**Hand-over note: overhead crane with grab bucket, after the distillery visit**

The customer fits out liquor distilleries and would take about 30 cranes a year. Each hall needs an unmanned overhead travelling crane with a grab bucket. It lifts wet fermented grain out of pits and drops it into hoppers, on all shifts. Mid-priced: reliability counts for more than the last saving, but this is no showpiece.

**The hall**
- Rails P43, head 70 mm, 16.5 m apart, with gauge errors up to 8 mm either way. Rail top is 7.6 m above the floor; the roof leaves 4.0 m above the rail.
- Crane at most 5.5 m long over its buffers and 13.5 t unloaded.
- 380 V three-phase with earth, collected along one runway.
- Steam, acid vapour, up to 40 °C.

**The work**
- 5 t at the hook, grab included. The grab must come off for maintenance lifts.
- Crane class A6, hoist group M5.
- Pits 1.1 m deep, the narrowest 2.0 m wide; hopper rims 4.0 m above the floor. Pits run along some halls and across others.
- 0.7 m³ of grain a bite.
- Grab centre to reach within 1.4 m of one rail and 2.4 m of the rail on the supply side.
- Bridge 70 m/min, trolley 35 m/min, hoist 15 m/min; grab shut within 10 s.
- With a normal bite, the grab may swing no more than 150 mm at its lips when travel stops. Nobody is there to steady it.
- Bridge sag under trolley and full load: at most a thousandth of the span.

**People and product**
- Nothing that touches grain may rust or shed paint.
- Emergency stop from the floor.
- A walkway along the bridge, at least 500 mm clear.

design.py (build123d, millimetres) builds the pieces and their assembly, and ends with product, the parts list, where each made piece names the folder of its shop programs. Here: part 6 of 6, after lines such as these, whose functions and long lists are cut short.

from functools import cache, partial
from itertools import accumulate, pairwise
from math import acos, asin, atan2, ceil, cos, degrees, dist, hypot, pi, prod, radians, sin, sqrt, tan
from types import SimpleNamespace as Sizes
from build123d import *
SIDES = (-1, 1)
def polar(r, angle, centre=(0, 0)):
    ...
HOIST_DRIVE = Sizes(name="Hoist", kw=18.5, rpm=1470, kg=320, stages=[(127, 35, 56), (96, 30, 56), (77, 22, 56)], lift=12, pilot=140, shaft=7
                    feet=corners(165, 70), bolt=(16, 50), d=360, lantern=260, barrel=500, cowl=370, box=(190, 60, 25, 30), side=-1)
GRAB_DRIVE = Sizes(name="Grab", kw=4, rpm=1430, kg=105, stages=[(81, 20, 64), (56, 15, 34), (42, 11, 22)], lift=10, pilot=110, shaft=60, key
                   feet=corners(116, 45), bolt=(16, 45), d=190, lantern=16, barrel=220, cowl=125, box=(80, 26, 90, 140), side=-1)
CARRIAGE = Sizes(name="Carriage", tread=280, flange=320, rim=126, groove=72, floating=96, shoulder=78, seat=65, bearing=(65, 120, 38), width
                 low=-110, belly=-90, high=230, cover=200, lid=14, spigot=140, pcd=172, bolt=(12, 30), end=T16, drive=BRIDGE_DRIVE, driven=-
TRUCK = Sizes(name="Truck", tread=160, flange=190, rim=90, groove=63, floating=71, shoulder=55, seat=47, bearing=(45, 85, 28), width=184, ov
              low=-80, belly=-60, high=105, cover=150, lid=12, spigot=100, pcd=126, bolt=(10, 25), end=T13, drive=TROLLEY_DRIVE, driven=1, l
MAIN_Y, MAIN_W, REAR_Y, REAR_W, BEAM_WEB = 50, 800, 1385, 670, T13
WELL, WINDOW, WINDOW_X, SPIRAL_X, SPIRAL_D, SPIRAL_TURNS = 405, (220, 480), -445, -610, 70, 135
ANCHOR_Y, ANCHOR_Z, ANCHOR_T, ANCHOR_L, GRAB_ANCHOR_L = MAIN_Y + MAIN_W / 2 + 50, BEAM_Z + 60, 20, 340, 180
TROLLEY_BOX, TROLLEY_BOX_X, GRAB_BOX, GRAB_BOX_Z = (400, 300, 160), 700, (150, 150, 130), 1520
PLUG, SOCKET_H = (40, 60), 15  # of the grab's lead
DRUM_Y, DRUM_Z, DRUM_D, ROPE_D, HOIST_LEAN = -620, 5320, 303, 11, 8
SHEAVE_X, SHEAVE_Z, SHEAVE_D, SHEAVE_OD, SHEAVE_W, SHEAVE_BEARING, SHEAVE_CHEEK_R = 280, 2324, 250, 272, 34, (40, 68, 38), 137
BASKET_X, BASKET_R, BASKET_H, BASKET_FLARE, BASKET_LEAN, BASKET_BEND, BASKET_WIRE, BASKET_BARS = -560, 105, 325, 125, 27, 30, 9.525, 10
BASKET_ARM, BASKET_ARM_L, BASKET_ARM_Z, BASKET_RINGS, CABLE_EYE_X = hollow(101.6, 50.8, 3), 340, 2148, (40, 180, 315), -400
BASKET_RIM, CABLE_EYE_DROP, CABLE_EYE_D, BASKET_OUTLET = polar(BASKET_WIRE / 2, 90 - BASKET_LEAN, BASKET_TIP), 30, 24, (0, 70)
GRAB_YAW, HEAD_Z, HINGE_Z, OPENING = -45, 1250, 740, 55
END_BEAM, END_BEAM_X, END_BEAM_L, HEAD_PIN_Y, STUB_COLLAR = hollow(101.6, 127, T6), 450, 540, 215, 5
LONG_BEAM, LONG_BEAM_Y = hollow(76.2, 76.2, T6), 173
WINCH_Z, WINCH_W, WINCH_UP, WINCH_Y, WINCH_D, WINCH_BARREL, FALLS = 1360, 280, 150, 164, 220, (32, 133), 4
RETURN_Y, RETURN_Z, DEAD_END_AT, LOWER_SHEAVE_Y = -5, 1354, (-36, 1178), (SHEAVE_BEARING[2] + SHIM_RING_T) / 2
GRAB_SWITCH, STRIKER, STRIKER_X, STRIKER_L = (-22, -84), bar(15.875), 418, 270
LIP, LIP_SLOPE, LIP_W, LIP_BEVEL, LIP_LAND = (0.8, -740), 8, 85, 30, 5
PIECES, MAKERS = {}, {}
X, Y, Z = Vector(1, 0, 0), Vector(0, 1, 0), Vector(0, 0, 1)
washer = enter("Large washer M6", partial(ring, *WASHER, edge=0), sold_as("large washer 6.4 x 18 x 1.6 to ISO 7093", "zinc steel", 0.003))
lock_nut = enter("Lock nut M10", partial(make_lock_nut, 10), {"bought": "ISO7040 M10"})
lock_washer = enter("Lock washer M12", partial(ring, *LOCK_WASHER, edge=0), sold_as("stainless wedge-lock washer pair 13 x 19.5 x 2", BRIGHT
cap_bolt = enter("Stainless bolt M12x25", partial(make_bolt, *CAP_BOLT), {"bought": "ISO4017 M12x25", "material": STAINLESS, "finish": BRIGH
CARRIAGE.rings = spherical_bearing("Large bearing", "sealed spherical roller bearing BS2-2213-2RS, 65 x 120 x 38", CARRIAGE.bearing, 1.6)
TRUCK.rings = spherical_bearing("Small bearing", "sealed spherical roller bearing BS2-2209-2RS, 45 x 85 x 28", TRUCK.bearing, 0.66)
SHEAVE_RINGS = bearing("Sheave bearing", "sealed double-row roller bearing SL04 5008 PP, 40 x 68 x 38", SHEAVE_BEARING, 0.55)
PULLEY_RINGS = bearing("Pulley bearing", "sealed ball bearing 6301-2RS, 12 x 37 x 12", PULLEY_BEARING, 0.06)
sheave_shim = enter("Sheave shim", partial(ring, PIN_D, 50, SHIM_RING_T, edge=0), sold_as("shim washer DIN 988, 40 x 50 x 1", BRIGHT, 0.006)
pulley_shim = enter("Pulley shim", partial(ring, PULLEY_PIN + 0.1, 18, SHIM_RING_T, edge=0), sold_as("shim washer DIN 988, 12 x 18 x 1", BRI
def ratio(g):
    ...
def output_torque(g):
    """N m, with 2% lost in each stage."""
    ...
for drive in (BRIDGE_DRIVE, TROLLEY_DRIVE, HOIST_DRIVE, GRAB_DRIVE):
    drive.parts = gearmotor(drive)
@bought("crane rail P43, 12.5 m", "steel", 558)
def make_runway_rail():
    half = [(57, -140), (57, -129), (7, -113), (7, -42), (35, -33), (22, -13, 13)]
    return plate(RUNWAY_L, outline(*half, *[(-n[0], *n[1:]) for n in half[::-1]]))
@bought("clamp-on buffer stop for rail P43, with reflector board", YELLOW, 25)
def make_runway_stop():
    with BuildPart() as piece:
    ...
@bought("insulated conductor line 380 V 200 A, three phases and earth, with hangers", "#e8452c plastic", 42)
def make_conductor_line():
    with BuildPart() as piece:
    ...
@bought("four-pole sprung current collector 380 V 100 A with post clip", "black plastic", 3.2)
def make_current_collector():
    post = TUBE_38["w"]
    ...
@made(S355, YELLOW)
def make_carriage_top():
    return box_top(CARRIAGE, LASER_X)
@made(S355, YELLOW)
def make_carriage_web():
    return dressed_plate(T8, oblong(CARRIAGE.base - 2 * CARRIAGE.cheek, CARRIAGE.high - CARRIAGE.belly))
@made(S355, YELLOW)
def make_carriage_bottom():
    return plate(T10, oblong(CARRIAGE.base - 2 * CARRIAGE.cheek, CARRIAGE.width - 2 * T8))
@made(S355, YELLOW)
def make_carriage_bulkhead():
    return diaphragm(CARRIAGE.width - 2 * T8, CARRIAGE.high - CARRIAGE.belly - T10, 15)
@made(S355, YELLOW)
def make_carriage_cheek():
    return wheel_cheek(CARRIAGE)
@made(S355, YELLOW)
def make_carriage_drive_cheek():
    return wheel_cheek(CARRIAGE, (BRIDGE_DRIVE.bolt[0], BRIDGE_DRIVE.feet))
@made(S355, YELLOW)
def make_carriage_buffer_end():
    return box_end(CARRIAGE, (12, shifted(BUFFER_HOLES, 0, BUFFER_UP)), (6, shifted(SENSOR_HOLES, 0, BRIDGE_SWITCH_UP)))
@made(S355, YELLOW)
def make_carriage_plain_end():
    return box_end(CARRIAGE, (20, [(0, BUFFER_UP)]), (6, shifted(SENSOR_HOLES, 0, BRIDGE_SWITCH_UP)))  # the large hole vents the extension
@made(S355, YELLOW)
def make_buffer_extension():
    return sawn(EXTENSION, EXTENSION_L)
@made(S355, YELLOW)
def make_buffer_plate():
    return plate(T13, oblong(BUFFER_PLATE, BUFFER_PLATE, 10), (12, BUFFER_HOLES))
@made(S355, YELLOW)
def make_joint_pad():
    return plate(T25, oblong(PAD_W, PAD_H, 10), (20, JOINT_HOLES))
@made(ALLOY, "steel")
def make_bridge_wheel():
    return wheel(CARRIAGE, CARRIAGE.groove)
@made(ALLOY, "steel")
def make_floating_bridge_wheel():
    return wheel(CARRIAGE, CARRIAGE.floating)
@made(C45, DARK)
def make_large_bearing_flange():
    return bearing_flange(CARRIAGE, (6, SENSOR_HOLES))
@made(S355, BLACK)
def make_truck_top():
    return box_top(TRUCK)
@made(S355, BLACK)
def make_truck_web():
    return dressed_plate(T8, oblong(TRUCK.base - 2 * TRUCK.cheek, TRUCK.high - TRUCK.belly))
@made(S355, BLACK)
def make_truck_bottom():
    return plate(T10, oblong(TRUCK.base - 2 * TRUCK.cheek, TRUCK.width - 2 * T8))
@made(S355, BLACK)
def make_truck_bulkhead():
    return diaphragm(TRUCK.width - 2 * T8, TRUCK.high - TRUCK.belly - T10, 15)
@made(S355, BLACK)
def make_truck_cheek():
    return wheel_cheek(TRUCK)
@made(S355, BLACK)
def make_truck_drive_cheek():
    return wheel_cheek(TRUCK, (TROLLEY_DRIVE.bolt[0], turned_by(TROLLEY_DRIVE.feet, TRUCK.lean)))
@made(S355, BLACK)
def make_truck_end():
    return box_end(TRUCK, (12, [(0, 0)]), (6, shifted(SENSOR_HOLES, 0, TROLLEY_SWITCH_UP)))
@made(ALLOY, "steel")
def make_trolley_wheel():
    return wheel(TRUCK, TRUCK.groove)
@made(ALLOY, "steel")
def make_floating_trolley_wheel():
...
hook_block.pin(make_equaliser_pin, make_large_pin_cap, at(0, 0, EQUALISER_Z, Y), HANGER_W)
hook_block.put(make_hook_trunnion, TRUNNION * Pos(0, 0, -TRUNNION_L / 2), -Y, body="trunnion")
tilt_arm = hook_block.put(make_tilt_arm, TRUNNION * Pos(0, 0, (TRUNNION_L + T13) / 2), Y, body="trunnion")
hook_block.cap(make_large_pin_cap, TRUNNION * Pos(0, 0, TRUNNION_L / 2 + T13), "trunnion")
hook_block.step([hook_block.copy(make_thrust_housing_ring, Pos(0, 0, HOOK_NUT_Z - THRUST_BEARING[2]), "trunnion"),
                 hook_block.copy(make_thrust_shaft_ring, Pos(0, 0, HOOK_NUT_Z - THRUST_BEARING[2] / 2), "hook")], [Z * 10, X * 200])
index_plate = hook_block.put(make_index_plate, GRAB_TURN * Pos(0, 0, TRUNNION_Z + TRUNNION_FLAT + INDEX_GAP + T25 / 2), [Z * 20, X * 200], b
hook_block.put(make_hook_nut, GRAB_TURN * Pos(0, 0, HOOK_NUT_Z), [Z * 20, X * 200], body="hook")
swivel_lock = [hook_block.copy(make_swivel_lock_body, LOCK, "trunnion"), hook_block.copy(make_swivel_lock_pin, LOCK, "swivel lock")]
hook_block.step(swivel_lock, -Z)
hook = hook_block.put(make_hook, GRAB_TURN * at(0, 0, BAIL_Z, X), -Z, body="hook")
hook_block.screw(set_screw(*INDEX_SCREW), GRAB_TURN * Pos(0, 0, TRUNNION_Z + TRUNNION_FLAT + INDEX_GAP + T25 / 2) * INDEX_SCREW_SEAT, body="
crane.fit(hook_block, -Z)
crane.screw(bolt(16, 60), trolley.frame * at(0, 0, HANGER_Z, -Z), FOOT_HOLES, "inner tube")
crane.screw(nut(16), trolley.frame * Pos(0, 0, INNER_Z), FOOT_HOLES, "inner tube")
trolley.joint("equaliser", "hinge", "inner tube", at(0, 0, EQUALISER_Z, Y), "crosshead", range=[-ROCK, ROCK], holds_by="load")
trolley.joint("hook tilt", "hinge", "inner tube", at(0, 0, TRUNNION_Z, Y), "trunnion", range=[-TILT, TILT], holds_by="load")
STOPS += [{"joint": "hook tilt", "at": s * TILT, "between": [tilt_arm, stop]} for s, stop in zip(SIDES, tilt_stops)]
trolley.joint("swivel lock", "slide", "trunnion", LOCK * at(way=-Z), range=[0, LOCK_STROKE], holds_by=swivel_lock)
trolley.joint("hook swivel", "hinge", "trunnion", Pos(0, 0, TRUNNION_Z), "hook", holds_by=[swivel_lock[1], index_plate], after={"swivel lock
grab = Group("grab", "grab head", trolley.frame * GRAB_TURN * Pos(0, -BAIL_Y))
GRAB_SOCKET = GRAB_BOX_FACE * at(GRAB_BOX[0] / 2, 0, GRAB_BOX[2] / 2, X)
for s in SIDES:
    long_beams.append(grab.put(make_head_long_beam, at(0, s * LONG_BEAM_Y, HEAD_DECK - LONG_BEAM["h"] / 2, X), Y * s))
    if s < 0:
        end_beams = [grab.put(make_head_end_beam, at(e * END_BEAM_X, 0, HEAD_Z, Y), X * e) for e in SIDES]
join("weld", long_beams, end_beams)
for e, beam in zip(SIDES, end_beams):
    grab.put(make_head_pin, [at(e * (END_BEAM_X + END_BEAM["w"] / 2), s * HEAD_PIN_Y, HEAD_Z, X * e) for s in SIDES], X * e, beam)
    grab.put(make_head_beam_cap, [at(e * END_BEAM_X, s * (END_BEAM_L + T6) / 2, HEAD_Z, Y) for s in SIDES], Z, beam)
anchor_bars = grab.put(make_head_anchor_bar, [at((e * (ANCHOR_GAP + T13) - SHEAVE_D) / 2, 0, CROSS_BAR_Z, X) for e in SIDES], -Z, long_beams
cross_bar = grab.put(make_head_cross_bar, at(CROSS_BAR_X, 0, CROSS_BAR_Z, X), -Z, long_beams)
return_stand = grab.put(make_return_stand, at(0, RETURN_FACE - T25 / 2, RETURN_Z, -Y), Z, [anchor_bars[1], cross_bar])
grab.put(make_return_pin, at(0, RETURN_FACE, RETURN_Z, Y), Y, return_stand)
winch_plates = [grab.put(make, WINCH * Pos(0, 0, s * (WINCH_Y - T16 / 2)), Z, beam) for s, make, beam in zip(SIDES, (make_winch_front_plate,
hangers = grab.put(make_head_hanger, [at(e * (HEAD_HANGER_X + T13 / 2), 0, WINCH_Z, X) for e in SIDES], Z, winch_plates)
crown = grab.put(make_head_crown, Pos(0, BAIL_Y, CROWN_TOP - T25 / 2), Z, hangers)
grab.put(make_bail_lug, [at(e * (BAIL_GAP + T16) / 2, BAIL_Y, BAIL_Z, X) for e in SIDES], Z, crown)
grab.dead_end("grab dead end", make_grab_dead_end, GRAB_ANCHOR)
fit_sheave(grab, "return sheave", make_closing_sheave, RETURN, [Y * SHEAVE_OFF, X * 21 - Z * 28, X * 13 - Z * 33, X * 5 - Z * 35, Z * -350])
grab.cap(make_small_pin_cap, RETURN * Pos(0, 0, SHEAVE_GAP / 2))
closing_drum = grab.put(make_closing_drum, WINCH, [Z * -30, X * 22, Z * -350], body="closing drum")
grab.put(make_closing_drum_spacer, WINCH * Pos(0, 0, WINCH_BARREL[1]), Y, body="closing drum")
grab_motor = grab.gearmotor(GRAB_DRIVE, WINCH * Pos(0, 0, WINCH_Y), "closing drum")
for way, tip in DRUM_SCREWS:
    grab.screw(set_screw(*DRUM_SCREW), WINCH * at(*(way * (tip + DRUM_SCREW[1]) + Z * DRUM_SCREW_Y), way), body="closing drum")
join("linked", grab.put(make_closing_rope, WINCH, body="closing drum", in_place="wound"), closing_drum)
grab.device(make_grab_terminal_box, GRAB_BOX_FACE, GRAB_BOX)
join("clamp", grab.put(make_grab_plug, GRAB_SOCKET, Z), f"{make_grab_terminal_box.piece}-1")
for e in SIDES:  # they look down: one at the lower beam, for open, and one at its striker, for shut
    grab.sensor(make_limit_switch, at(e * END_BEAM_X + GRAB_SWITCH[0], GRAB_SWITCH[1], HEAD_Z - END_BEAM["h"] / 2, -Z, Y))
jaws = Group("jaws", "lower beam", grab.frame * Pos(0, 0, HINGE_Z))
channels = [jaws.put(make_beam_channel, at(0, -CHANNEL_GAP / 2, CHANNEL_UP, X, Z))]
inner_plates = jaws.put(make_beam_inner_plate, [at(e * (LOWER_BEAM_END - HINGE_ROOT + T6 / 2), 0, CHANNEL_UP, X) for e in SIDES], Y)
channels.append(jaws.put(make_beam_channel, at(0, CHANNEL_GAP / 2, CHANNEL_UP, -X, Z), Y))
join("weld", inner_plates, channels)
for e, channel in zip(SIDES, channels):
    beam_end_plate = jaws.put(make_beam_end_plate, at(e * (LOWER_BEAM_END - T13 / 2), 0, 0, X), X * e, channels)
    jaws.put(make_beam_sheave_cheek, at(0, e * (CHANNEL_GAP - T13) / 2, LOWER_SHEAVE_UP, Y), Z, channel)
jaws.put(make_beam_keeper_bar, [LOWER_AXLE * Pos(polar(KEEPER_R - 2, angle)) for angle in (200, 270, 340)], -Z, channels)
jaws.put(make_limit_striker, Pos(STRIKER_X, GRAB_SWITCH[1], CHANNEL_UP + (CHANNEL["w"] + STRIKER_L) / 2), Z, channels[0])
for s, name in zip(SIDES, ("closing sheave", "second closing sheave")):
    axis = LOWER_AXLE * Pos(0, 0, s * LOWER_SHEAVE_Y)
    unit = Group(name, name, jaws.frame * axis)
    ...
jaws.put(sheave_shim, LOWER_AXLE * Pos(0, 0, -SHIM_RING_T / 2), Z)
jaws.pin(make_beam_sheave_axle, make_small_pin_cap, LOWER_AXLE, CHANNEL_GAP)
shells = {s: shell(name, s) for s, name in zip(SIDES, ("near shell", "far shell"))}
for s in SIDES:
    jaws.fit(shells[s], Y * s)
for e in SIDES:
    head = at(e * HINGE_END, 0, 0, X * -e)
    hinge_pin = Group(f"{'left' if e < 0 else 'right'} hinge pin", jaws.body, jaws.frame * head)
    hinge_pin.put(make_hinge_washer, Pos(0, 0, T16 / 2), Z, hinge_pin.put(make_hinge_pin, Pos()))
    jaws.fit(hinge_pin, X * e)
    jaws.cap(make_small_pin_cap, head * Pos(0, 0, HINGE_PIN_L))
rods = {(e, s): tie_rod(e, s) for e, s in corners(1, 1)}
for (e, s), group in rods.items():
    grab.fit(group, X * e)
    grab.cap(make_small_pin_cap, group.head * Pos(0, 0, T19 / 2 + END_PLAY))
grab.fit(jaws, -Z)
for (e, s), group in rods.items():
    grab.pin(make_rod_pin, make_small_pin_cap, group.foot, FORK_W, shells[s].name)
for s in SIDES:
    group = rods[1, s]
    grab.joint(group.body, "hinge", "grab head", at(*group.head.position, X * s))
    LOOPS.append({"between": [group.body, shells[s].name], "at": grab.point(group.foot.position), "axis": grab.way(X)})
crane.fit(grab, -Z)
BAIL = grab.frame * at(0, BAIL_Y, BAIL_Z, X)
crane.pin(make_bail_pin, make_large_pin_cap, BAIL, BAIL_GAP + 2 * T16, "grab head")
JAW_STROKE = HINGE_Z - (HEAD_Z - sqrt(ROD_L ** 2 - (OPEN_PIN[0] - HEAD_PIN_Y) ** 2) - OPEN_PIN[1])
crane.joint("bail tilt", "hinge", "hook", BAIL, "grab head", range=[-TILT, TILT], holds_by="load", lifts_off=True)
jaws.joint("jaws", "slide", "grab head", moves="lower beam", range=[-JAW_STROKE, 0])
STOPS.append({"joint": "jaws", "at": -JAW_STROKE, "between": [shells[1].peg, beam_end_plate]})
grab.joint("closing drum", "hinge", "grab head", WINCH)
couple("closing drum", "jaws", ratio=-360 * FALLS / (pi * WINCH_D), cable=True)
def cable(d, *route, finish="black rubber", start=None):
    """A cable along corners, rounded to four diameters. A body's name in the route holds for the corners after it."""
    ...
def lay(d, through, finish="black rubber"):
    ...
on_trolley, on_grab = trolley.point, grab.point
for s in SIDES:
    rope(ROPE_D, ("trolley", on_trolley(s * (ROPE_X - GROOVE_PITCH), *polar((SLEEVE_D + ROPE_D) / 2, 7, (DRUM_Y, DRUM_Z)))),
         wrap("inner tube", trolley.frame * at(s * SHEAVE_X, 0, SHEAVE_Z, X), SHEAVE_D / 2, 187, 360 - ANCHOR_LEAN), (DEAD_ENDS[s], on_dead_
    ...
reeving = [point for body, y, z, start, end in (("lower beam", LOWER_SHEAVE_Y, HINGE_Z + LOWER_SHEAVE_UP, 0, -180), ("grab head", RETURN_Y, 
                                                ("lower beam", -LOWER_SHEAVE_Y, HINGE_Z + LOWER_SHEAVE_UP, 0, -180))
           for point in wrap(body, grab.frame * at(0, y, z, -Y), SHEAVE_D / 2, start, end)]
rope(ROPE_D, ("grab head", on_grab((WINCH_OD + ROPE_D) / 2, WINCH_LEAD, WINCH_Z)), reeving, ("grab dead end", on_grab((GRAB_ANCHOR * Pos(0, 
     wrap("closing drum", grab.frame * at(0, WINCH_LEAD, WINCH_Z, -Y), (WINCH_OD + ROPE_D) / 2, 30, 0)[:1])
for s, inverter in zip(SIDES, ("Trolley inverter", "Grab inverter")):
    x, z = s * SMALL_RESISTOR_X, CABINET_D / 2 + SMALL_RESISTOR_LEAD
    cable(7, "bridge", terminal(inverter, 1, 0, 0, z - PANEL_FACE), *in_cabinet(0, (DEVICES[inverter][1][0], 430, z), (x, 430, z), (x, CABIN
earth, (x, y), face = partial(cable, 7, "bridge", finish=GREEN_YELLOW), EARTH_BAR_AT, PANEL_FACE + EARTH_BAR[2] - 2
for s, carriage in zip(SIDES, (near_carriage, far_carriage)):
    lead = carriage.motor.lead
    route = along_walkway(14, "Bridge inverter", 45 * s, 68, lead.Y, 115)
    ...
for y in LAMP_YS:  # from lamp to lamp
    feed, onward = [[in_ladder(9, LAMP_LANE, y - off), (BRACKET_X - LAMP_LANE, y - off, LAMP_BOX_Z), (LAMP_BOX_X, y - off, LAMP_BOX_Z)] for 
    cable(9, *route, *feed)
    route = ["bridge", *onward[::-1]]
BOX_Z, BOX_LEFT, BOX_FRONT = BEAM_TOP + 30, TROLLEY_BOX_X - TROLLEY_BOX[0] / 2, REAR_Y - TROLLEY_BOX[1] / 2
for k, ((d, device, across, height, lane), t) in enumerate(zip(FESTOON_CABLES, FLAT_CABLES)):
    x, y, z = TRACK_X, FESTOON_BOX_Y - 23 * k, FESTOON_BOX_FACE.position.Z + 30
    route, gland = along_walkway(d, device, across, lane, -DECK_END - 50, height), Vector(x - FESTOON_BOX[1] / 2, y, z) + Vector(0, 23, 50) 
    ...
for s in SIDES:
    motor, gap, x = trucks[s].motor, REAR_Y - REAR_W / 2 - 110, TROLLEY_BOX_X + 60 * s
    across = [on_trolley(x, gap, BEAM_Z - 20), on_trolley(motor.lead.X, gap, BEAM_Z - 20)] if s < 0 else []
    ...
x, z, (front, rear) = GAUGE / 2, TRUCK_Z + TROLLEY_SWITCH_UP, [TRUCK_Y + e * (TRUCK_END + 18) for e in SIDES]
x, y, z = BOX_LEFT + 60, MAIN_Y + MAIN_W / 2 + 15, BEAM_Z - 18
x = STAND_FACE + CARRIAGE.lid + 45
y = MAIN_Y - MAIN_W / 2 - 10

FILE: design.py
# to the grab: a spiral cable 2.2 m long when closed, for a drop of 8 m at most, then a slack lead
# The coils hang free and stretch evenly; a third of them each is listed on trolley, middle tube and crosshead
cable(16, "trolley", *[on_trolley(*p) for p in ((BOX_LEFT, REAR_Y + 60, BOX_Z), (SPIRAL_X, REAR_Y + 60, BOX_Z), (SPIRAL_X, 140, BOX_Z), (SPIRAL_X, 140, SPIRAL_TOP + 100),
                                              (SPIRAL_X, 0, SPIRAL_TOP + 100), (SPIRAL_X, 0, SPIRAL_TOP - 20))])
spiral, quarters = CABLES.pop()["through"], 4 * SPIRAL_TURNS
spiral_top, spiral_foot = Vector(on_trolley(SPIRAL_X, 0, SPIRAL_TOP - 70)), Vector(on_trolley(BASKET_X - 35, 0, BASKET_Z + 110))
for k in range(quarters - 1):
    spoke, fall = Vector(polar((SPIRAL_D - 16) / 2, 90 * k + 180)), (spiral_foot - spiral_top) / quarters
    spiral.append((("trolley", "middle tube", "crosshead")[3 * k // quarters], spiral_top + fall * k + spoke, (Z.cross(spoke) * (pi / 2) + fall).normalized()))
plug_end = Vector(on_grab(GRAB_SOCKET.position + Z * PLUG[1]))
lay(16, [*spiral, *[("crosshead", on_trolley(*p), Vector(way).normalized()) for p, way in (
    ((BASKET_X + BASKET_OUTLET[0], BASKET_OUTLET[1], BASKET_Z + 35), (0, 0, -1)), ((BASKET_X + BASKET_OUTLET[0], BASKET_OUTLET[1], BASKET_Z - 30), (0, 0, -1)),
    ((BASKET_X + 40, BASKET_OUTLET[1], CABLE_EYE_Z), (1, 0, 0)), ((CABLE_EYE_X - 20, 0, CABLE_EYE_Z), (1, 0, 0)),
    ((CABLE_EYE_X + 10, 0, CABLE_EYE_Z), (1, 0, 0)), ((CABLE_EYE_X + 45, 0, CABLE_EYE_Z - 70), (0, 0, -1)),
    ((-520, 0, 1730), (-0.7, 0, -1)), ((-660, 0, 1520), (0, 0, -1)))],
    ("grab head", on_trolley(-530, 20, 1410), X), ("grab head", on_trolley(-340, 60, 1600), Vector(0.5, 0.15, 0.85)),
    ("grab head", plug_end + Vector(-75, -20, 75), Vector(0.96, 0.28, 0)), ("grab head", plug_end, -Z)])
box_x, box_low = GRAB_SOCKET.position.X, GRAB_BOX_Z - GRAB_BOX[0] / 2
lid = (grab.frame.inverse() * Pos(grab_motor.lid)).position
cable(10, "grab head", *[on_grab(*p) for p in (lid, (box_x, lid.Y, lid.Z), (box_x, lid.Y, box_low + 35), (box_x, GRAB_BOX[1] / 2, box_low + 35))])
x, y, z = box_x - 20, DEAD_END_AT[0], DEAD_END_AT[1] - GRAB_ANCHOR_L + 115
cable(6, "grab head", on_grab(x, y, box_low), on_grab(x, y, z), on_grab(-SHEAVE_D / 2 - 24, y, z))
for e in SIDES:
    x, switch, z = box_x - 30 + 10 * e, e * END_BEAM_X + GRAB_SWITCH[0], HEAD_Z - END_BEAM["h"] / 2 - 18
    cable(6, "grab head", *[on_grab(*p) for p in ((x, -60, box_low), (x, -60, z), (x, -LONG_BEAM_Y, z), (switch, -LONG_BEAM_Y, z), (switch, GRAB_SWITCH[1] - 24, z))])


# ================================================================ drives and the product
def travel_drive(joint, w, motor):
    """Two gearmotors, each on one wheel; the rating is that of both and one is named."""
    pull = 2 * output_torque(w.drive) / (w.tread / 2000)
    return {"joint": joint, "by": motor.by, "rated": round(pull), "peak": round(1.5 * pull), "speed": round(w.drive.rpm / ratio(w.drive) / 60 * pi * w.tread), "brake": True}


def rope_drive(joint, g, motor, drum_d, falls, share):
    """A drum whose rope is reeved in falls; after the sheaves' losses they keep this share of its pull on average."""
    pull = falls * share * output_torque(g) / (drum_d / 2000)
    return {"joint": joint, "by": motor.by, "rated": round(pull), "peak": round(1.5 * pull), "speed": round(g.rpm / ratio(g) / 60 * pi * drum_d / falls), "brake": True}


def from_the_root(body="runway"):
    return [later for joint in JOINTS if joint["on"] == body for later in (joint, *from_the_root(joint["moves"]))]

def copies(name):
    return [place * MAKERS[name]() for place in PLACES[name]]


if __name__ == "__main__":
    assembly = Compound(children=[
        *copies("Runway rail"),  # Runway rail
        *copies("Runway stop"),  # Runway stop
        *copies("Carriage top"),  # Carriage top
        *copies("Carriage web"),  # Carriage web
        *copies("Carriage bulkhead"),  # Carriage bulkhead
        *copies("Carriage bottom"),  # Carriage bottom
        *copies("Carriage drive cheek"),  # Carriage drive cheek
        *copies("Carriage cheek"),  # Carriage cheek
        *copies("Carriage plain end"),  # Carriage plain end
        *copies("Carriage buffer end"),  # Carriage buffer end
        *copies("Joint pad"),  # Joint pad
        *copies("Buffer extension"),  # Buffer extension
        *copies("Buffer plate"),  # Buffer plate
        *copies("Festoon box plate"),  # Festoon box plate
        *copies("Floating bridge wheel"),  # Floating bridge wheel
        *copies("Large bearing inner ring"),  # Large bearing inner ring
        *copies("Large bearing outer ring"),  # Large bearing outer ring
        *copies("Large bearing flange"),  # Large bearing flange
        *copies("Bolt M12x30"),  # Bolt M12x30
        *copies("Bridge motor stator"),  # Bridge motor stator
        *copies("Bridge gear case"),  # Bridge gear case
        *copies("Bridge brake"),  # Bridge brake
        *copies("Bridge motor encoder"),  # Bridge motor encoder
        *copies("Bridge fan cowl"),  # Bridge fan cowl
        *copies("Bridge output shaft"),  # Bridge output shaft
        *copies("Bridge layshaft A"),  # Bridge layshaft A
        *copies("Bridge motor rotor"),  # Bridge motor rotor
        *copies("Bolt M16x60"),  # Bolt M16x60
        *copies("Encoder case"),  # Encoder case
        *copies("Encoder shaft"),  # Encoder shaft
        *copies("Bolt M6x12"),  # Bolt M6x12
        *copies("Bridge buffer"),  # Bridge buffer
        *copies("Bolt M12x20"),  # Bolt M12x20
        *copies("Limit switch"),  # Limit switch
        *copies("Distance laser"),  # Distance laser
        *copies("Guard arm"),  # Guard arm
        *copies("Guard post"),  # Guard post
        *copies("Guard rail"),  # Guard rail
        *copies("Guard stile"),  # Guard stile
        *copies("Guard cleat"),  # Guard cleat
        *copies("Collector post"),  # Collector post
        *copies("Current collector"),  # Current collector
        *copies("Bridge wheel"),  # Bridge wheel
        *copies("Girder flange"),  # Girder flange
        *copies("Girder diaphragm"),  # Girder diaphragm
        *copies("Rail bearer"),  # Rail bearer
        *copies("Girder end web"),  # Girder end web
        *copies("Girder web"),  # Girder web
        *copies("Trolley rail"),  # Trolley rail
        *copies("Girder end plate"),  # Girder end plate
        *copies("Trolley stop"),  # Trolley stop
        *copies("Trolley stop rib"),  # Trolley stop rib
        *copies("Walkway bracket"),  # Walkway bracket
        *copies("Cabinet bracket"),  # Cabinet bracket
        *copies("Cage floor"),  # Cage floor
        *copies("Cage front post"),  # Cage front post
        *copies("Cage post"),  # Cage post
        *copies("Cage rung"),  # Cage rung
        *copies("Cage header"),  # Cage header
        *copies("Cage side rail"),  # Cage side rail
        *copies("End deck panel"),  # End deck panel
        *copies("Deck panel"),  # Deck panel
        *copies("Hatch deck panel"),  # Hatch deck panel
        *copies("Cabinet deck panel"),  # Cabinet deck panel
        *copies("Plinth rib"),  # Plinth rib
        *copies("Hatch lid"),  # Hatch lid
        *copies("Hatch spigot"),  # Hatch spigot
        *copies("Earth stud"),  # Earth stud
        *copies("Cable ladder"),  # Cable ladder
        *copies("Post foot"),  # Post foot
        *copies("Bolt M16x25"),  # Bolt M16x25
        *copies("Railing post"),  # Railing post
        *copies("End post"),  # End post
        *copies("End rail"),  # End rail
        *copies("Short handrail"),  # Short handrail
        *copies("Handrail"),  # Handrail
        *copies("Short knee rail"),  # Short knee rail
        *copies("Knee rail"),  # Knee rail
        *copies("Switch plate"),  # Switch plate
        *copies("Collector switch"),  # Collector switch
        *copies("Floodlight"),  # Floodlight
        *copies("Floodlight lens"),  # Floodlight lens
        *copies("Bolt M10x20"),  # Bolt M10x20
        *copies("Load display"),  # Load display
        *copies("Cap screw M8x16"),  # Cap screw M8x16
        *copies("Cabinet shell"),  # Cabinet shell
        *copies("Cabinet batten"),  # Cabinet batten
        *copies("Cabinet base"),  # Cabinet base
        *copies("Drive cabinet roof"),  # Drive cabinet roof
        *copies("Cabinet frame"),  # Cabinet frame
        *copies("Weld nut"),  # Weld nut
        *copies("Cover hinge pin"),  # Cover hinge pin
        *copies("Drive cable seal"),  # Drive cable seal
        *copies("Drive panel"),  # Drive panel
        *copies("Bolt M8x20"),  # Bolt M8x20
        *copies("Hoist inverter"),  # Hoist inverter
        *copies("Bridge inverter"),  # Bridge inverter
        *copies("Trolley inverter"),  # Trolley inverter
        *copies("Grab inverter"),  # Grab inverter
        *copies("Inverter fuses"),  # Inverter fuses
        *copies("Earth bar"),  # Earth bar
        *copies("Braking resistor"),  # Braking resistor
        *copies("Nut M6"),  # Nut M6
        *copies("Cabinet cooler"),  # Cabinet cooler
        *copies("Small braking resistor"),  # Small braking resistor
        *copies("Bolt M10x25"),  # Bolt M10x25
        *copies("Lock nut M10"),  # Lock nut M10
        *copies("Cabinet gasket"),  # Cabinet gasket
        *copies("Cabinet cover"),  # Cabinet cover
        *copies("Cover hinge knuckle"),  # Cover hinge knuckle
        *copies("Cover pull"),  # Cover pull
        *copies("Stop button"),  # Stop button
        *copies("Cabinet roof"),  # Cabinet roof
        *copies("Control cable seal"),  # Control cable seal
        *copies("Control panel"),  # Control panel
        *copies("Branch breakers"),  # Branch breakers
        *copies("Main breaker"),  # Main breaker
        *copies("Main contactor"),  # Main contactor
        *copies("Power supply"),  # Power supply
        *copies("Safety relay"),  # Safety relay
        *copies("Controller"),  # Controller
        *copies("Load amplifier"),  # Load amplifier
        *copies("Radio"),  # Radio
        *copies("Isolator cover"),  # Isolator cover
        *copies("Isolator handle"),  # Isolator handle
        *copies("Warning beacon"),  # Warning beacon
        *copies("Stop receiver"),  # Stop receiver
        *copies("Track arm"),  # Track arm
        *copies("Scale bracket"),  # Scale bracket
        *copies("Festoon track"),  # Festoon track
        *copies("Cap screw M8x12"),  # Cap screw M8x12
        *copies("Festoon carrier"),  # Festoon carrier
        *copies("Festoon end clip"),  # Festoon end clip
        *copies("Festoon terminal box"),  # Festoon terminal box
        *copies("Scale arm"),  # Scale arm
        *copies("Position rod"),  # Position rod
        *copies("Bolt M20x40"),  # Bolt M20x40
        *copies("Conductor line"),  # Conductor line
        *copies("Truck top"),  # Truck top
        *copies("Truck web"),  # Truck web
        *copies("Truck bulkhead"),  # Truck bulkhead
        *copies("Truck bottom"),  # Truck bottom
        *copies("Truck cheek"),  # Truck cheek
        *copies("Truck end"),  # Truck end
        *copies("Truck drive cheek"),  # Truck drive cheek
        *copies("Main beam plate"),  # Main beam plate
        *copies("Beam outer web"),  # Beam outer web
        *copies("Beam web"),  # Beam web
        *copies("Main beam rib"),  # Main beam rib
        *copies("Window liner"),  # Window liner
        *copies("Rear beam bottom"),  # Rear beam bottom
        *copies("Rear beam rib"),  # Rear beam rib
        *copies("Rear beam top"),  # Rear beam top
        *copies("Column seat"),  # Column seat
        *copies("Spiral tube"),  # Spiral tube
        *copies("Spiral tube cap"),  # Spiral tube cap
        *copies("Anchor lug"),  # Anchor lug
        *copies("Rope guard lug"),  # Rope guard lug
        *copies("Rope guard bar"),  # Rope guard bar
        *copies("Gearbox stand"),  # Gearbox stand
        *copies("Stand rib"),  # Stand rib
        *copies("Bearing stand"),  # Bearing stand
        *copies("Reader arm"),  # Reader arm
        *copies("Floating trolley wheel"),  # Floating trolley wheel
        *copies("Small bearing inner ring"),  # Small bearing inner ring
        *copies("Small bearing outer ring"),  # Small bearing outer ring
        *copies("Small bearing flange"),  # Small bearing flange
        *copies("Trolley motor stator"),  # Trolley motor stator
        *copies("Trolley gear case"),  # Trolley gear case
        *copies("Trolley brake"),  # Trolley brake
        *copies("Trolley motor encoder"),  # Trolley motor encoder
        *copies("Trolley fan cowl"),  # Trolley fan cowl
        *copies("Trolley output shaft"),  # Trolley output shaft
        *copies("Trolley layshaft A"),  # Trolley layshaft A
        *copies("Trolley motor rotor"),  # Trolley motor rotor
        *copies("Bolt M12x55"),  # Bolt M12x55
        *copies("Trolley buffer"),  # Trolley buffer
        *copies("Trolley wheel"),  # Trolley wheel
        *copies("Drum centre tube"),  # Drum centre tube
        *copies("Left drum sleeve"),  # Left drum sleeve
        *copies("Drum end tube"),  # Drum end tube
        *copies("Drum end plate"),  # Drum end plate
        *copies("Right drum sleeve"),  # Right drum sleeve
        *copies("Drum coupling flange"),  # Drum coupling flange
        *copies("Drum drive hub"),  # Drum drive hub
        *copies("Drum journal"),  # Drum journal
        *copies("Bolt M12x40"),  # Bolt M12x40
        *copies("Hoist rope"),  # Hoist rope
        *copies("Rope clamp"),  # Rope clamp
        *copies("Hoist drum spacer"),  # Hoist drum spacer
        *copies("Hoist motor stator"),  # Hoist motor stator
        *copies("Hoist gear case"),  # Hoist gear case
        *copies("Hoist brake"),  # Hoist brake
        *copies("Hoist motor encoder"),  # Hoist motor encoder
        *copies("Hoist fan cowl"),  # Hoist fan cowl
        *copies("Hoist output shaft"),  # Hoist output shaft
        *copies("Hoist layshaft A"),  # Hoist layshaft A
        *copies("Hoist layshaft B"),  # Hoist layshaft B
        *copies("Hoist motor rotor"),  # Hoist motor rotor
        *copies("Bolt M16x50"),  # Bolt M16x50
        *copies("Hoist dead end"),  # Hoist dead end
        *copies("Anchor pin"),  # Anchor pin
        *copies("Small pin cap"),  # Small pin cap
        *copies("Lock washer M12"),  # Lock washer M12
        *copies("Stainless bolt M12x25"),  # Stainless bolt M12x25
        *copies("Cable gland"),  # Cable gland
        *copies("Gland nut"),  # Gland nut
        *copies("Trolley terminal box"),  # Trolley terminal box
        *copies("Reading head"),  # Reading head
        *copies("Tow post"),  # Tow post
        *copies("Tow arm"),  # Tow arm
        *copies("Tow saddle"),  # Tow saddle
        *copies("Tow cable clamp"),  # Tow cable clamp
        *copies("Bolt M6x50"),  # Bolt M6x50
        *copies("Hold down lug"),  # Hold down lug
        *copies("Inner tube"),  # Inner tube
        *copies("Column foot"),  # Column foot
        *copies("Stop lug"),  # Stop lug
        *copies("Sync rope anchor"),  # Sync rope anchor
        *copies("Nut M10"),  # Nut M10
        *copies("Rope tensioner"),  # Rope tensioner
        *copies("Guide strip"),  # Guide strip
        *copies("Pad shim"),  # Pad shim
        *copies("Top guide pad"),  # Top guide pad
        *copies("Large washer M6"),  # Large washer M6
        *copies("Cap screw M6x25"),  # Cap screw M6x25
        *copies("Middle tube"),  # Middle tube
        *copies("Middle tube foot"),  # Middle tube foot
        *copies("Middle collar"),  # Middle collar
        *copies("Middle collar rib"),  # Middle collar rib
        *copies("Inner guide pad"),  # Inner guide pad
        *copies("Bolt M10x30"),  # Bolt M10x30
        *copies("Stop block"),  # Stop block
        *copies("Pulley fork"),  # Pulley fork
        *copies("Sync pulley"),  # Sync pulley
        *copies("Pulley bearing inner ring"),  # Pulley bearing inner ring
        *copies("Pulley bearing outer ring"),  # Pulley bearing outer ring
        *copies("Pulley shim"),  # Pulley shim
        *copies("Pulley pin"),  # Pulley pin
        *copies("Set screw M5x12"),  # Set screw M5x12
        *copies("Bolt M6x20"),  # Bolt M6x20
        *copies("Inspection plug"),  # Inspection plug
        *copies("Fixed tube"),  # Fixed tube
        *copies("Column flange"),  # Column flange
        *copies("Collar frame"),  # Collar frame
        *copies("Column rim"),  # Column rim
        *copies("Column gusset"),  # Column gusset
        *copies("Pad carrier"),  # Pad carrier
        *copies("Chain lug"),  # Chain lug
        *copies("Outer guide pad"),  # Outer guide pad
        *copies("Pad backing disc"),  # Pad backing disc
        *copies("Pad cover"),  # Pad cover
        *copies("Set screw M12x25"),  # Set screw M12x25
        *copies("Nut M12"),  # Nut M12
        *copies("Crosshead beam"),  # Crosshead beam
        *copies("Crosshead cap"),  # Crosshead cap
        *copies("Sheave cheek"),  # Sheave cheek
        *copies("Basket arm"),  # Basket arm
        *copies("Cable eye"),  # Cable eye
        *copies("Basket base"),  # Basket base
        *copies("Basket bar"),  # Basket bar
        *copies("Basket ring"),  # Basket ring
        *copies("Basket rim"),  # Basket rim
        *copies("Cable grommet"),  # Cable grommet
        *copies("Sheave"),  # Sheave
        *copies("Sheave bearing inner ring"),  # Sheave bearing inner ring
        *copies("Sheave bearing outer ring"),  # Sheave bearing outer ring
        *copies("Sheave axle"),  # Sheave axle
        *copies("Keeper sleeve"),  # Keeper sleeve
        *copies("Bolt M10x80"),  # Bolt M10x80
        *copies("Hanger plate"),  # Hanger plate
        *copies("Hanger cheek"),  # Hanger cheek
        *copies("Tilt stop"),  # Tilt stop
        *copies("Equaliser pin"),  # Equaliser pin
        *copies("Large pin cap"),  # Large pin cap
        *copies("Hook trunnion"),  # Hook trunnion
        *copies("Tilt arm"),  # Tilt arm
        *copies("Thrust housing ring"),  # Thrust housing ring
        *copies("Thrust shaft ring"),  # Thrust shaft ring
        *copies("Index plate"),  # Index plate
        *copies("Hook nut"),  # Hook nut
        *copies("Swivel lock body"),  # Swivel lock body
        *copies("Swivel lock pin"),  # Swivel lock pin
        *copies("Hook"),  # Hook
        *copies("Set screw M5x25"),  # Set screw M5x25
        *copies("Nut M16"),  # Nut M16
        *copies("Head long beam"),  # Head long beam
        *copies("Head end beam"),  # Head end beam
        *copies("Head pin"),  # Head pin
        *copies("Head beam cap"),  # Head beam cap
        *copies("Head anchor bar"),  # Head anchor bar
        *copies("Head cross bar"),  # Head cross bar
        *copies("Return stand"),  # Return stand
        *copies("Return pin"),  # Return pin
        *copies("Winch front plate"),  # Winch front plate
        *copies("Winch drive plate"),  # Winch drive plate
        *copies("Head hanger"),  # Head hanger
        *copies("Head crown"),  # Head crown
        *copies("Bail lug"),  # Bail lug
        *copies("Grab dead end"),  # Grab dead end
        *copies("Closing sheave"),  # Closing sheave
        *copies("Closing drum"),  # Closing drum
        *copies("Closing drum spacer"),  # Closing drum spacer
        *copies("Grab motor stator"),  # Grab motor stator
        *copies("Grab gear case"),  # Grab gear case
        *copies("Grab brake"),  # Grab brake
        *copies("Grab motor encoder"),  # Grab motor encoder
        *copies("Grab fan cowl"),  # Grab fan cowl
        *copies("Grab output shaft"),  # Grab output shaft
        *copies("Grab layshaft A"),  # Grab layshaft A
        *copies("Grab layshaft B"),  # Grab layshaft B
        *copies("Grab motor rotor"),  # Grab motor rotor
        *copies("Bolt M16x45"),  # Bolt M16x45
        *copies("Set screw M10x16"),  # Set screw M10x16
        *copies("Closing rope"),  # Closing rope
        *copies("Grab terminal box"),  # Grab terminal box
        *copies("Grab plug"),  # Grab plug
        *copies("Beam channel"),  # Beam channel
        *copies("Beam inner plate"),  # Beam inner plate
        *copies("Beam end plate"),  # Beam end plate
        *copies("Beam sheave cheek"),  # Beam sheave cheek
        *copies("Beam keeper bar"),  # Beam keeper bar
        *copies("Limit striker"),  # Limit striker
        *copies("Bushed closing sheave"),  # Bushed closing sheave
        *copies("Sheave bush"),  # Sheave bush
        *copies("Sheave shim"),  # Sheave shim
        *copies("Beam sheave axle"),  # Beam sheave axle
        *copies("Shell skin"),  # Shell skin
        *copies("Shell lip"),  # Shell lip
        *copies("Rod lug"),  # Rod lug
        *copies("Shell rim bar"),  # Shell rim bar
        *copies("Shell side"),  # Shell side
        *copies("Shell doubler"),  # Shell doubler
        *copies("Shell ear"),  # Shell ear
        *copies("Shell boss"),  # Shell boss
        *copies("Shell peg"),  # Shell peg
        *copies("Shell seam bar"),  # Shell seam bar
        *copies("Shell wear button"),  # Shell wear button
        *copies("Hinge bush"),  # Hinge bush
        *copies("Hinge washer"),  # Hinge washer
        *copies("Hinge pin"),  # Hinge pin
        *copies("Rod tube"),  # Rod tube
        *copies("Rod end disc"),  # Rod end disc
        *copies("Near segment eye"),  # Near segment eye
        *copies("Rod foot eye"),  # Rod foot eye
        *copies("Rod bush"),  # Rod bush
        *copies("Far segment eye"),  # Far segment eye
        *copies("Rod pin"),  # Rod pin
        *copies("Bail pin"),  # Bail pin
    ])

    product = {
        "name": "Distillery grab crane, 5 t x 16.5 m, with telescopic anti-sway column",
        "yearly": 30,
        "pieces": PIECES,
        "bodies": BODIES,
        "joins": JOINS,
        "joints": from_the_root(),
        "stops": STOPS,
        "loops": LOOPS,
        "couples": COUPLES,
        "cables": CABLES,
        "drives": [travel_drive("bridge", CARRIAGE, far_carriage.motor), travel_drive("trolley", TRUCK, trucks[1].motor),
                   rope_drive("hoist", HOIST_DRIVE, hoist_motor, DRUM_D, 2, 0.98), rope_drive("jaws", GRAB_DRIVE, grab_motor, WINCH_D, FALLS, 0.92)],
        "tools": [{"on": channels[0], "at": grab.point(0, 0, HINGE_Z + LIP[1]), "payload_kg": 4300}],  # 5 t less the grab; one bite of grain is 0.9 t
        "order": [with_travel(step) for step in crane.steps],
        "show": [
            {"move": {"hoist": 1300, "trolley": -1500, "jaws": -JAW_STROKE}, "seconds": 1.3},
            {"move": {"hoist": -600}, "seconds": 1.2},
            {"move": {"jaws": 0}, "seconds": 1},
            {"move": {"hoist": 1300}, "seconds": 1.2},
            {"move": {"bridge": 3600, "trolley": 3500}, "seconds": 1.6},
            {"move": {"jaws": -JAW_STROKE}, "seconds": 0.8},
            {"move": {"bridge": 0, "trolley": 0, "hoist": 0, "jaws": 0}, "seconds": 1.6},
        ],
        "stands": False,
        "mounted": [*runway_rails.values(), conductor],
        "digs": BODIES["near shell"] + BODIES["far shell"],
        "spec": {
            "grams": 12_300_000,  # an estimate: 11 t of crane, and 1.3 t of runway rails, stops and conductors
            "volts": 380,
            "loads": [{"on": hook, "newtons": 49_000, "way": [0, 0, -1]}],
        },
    }
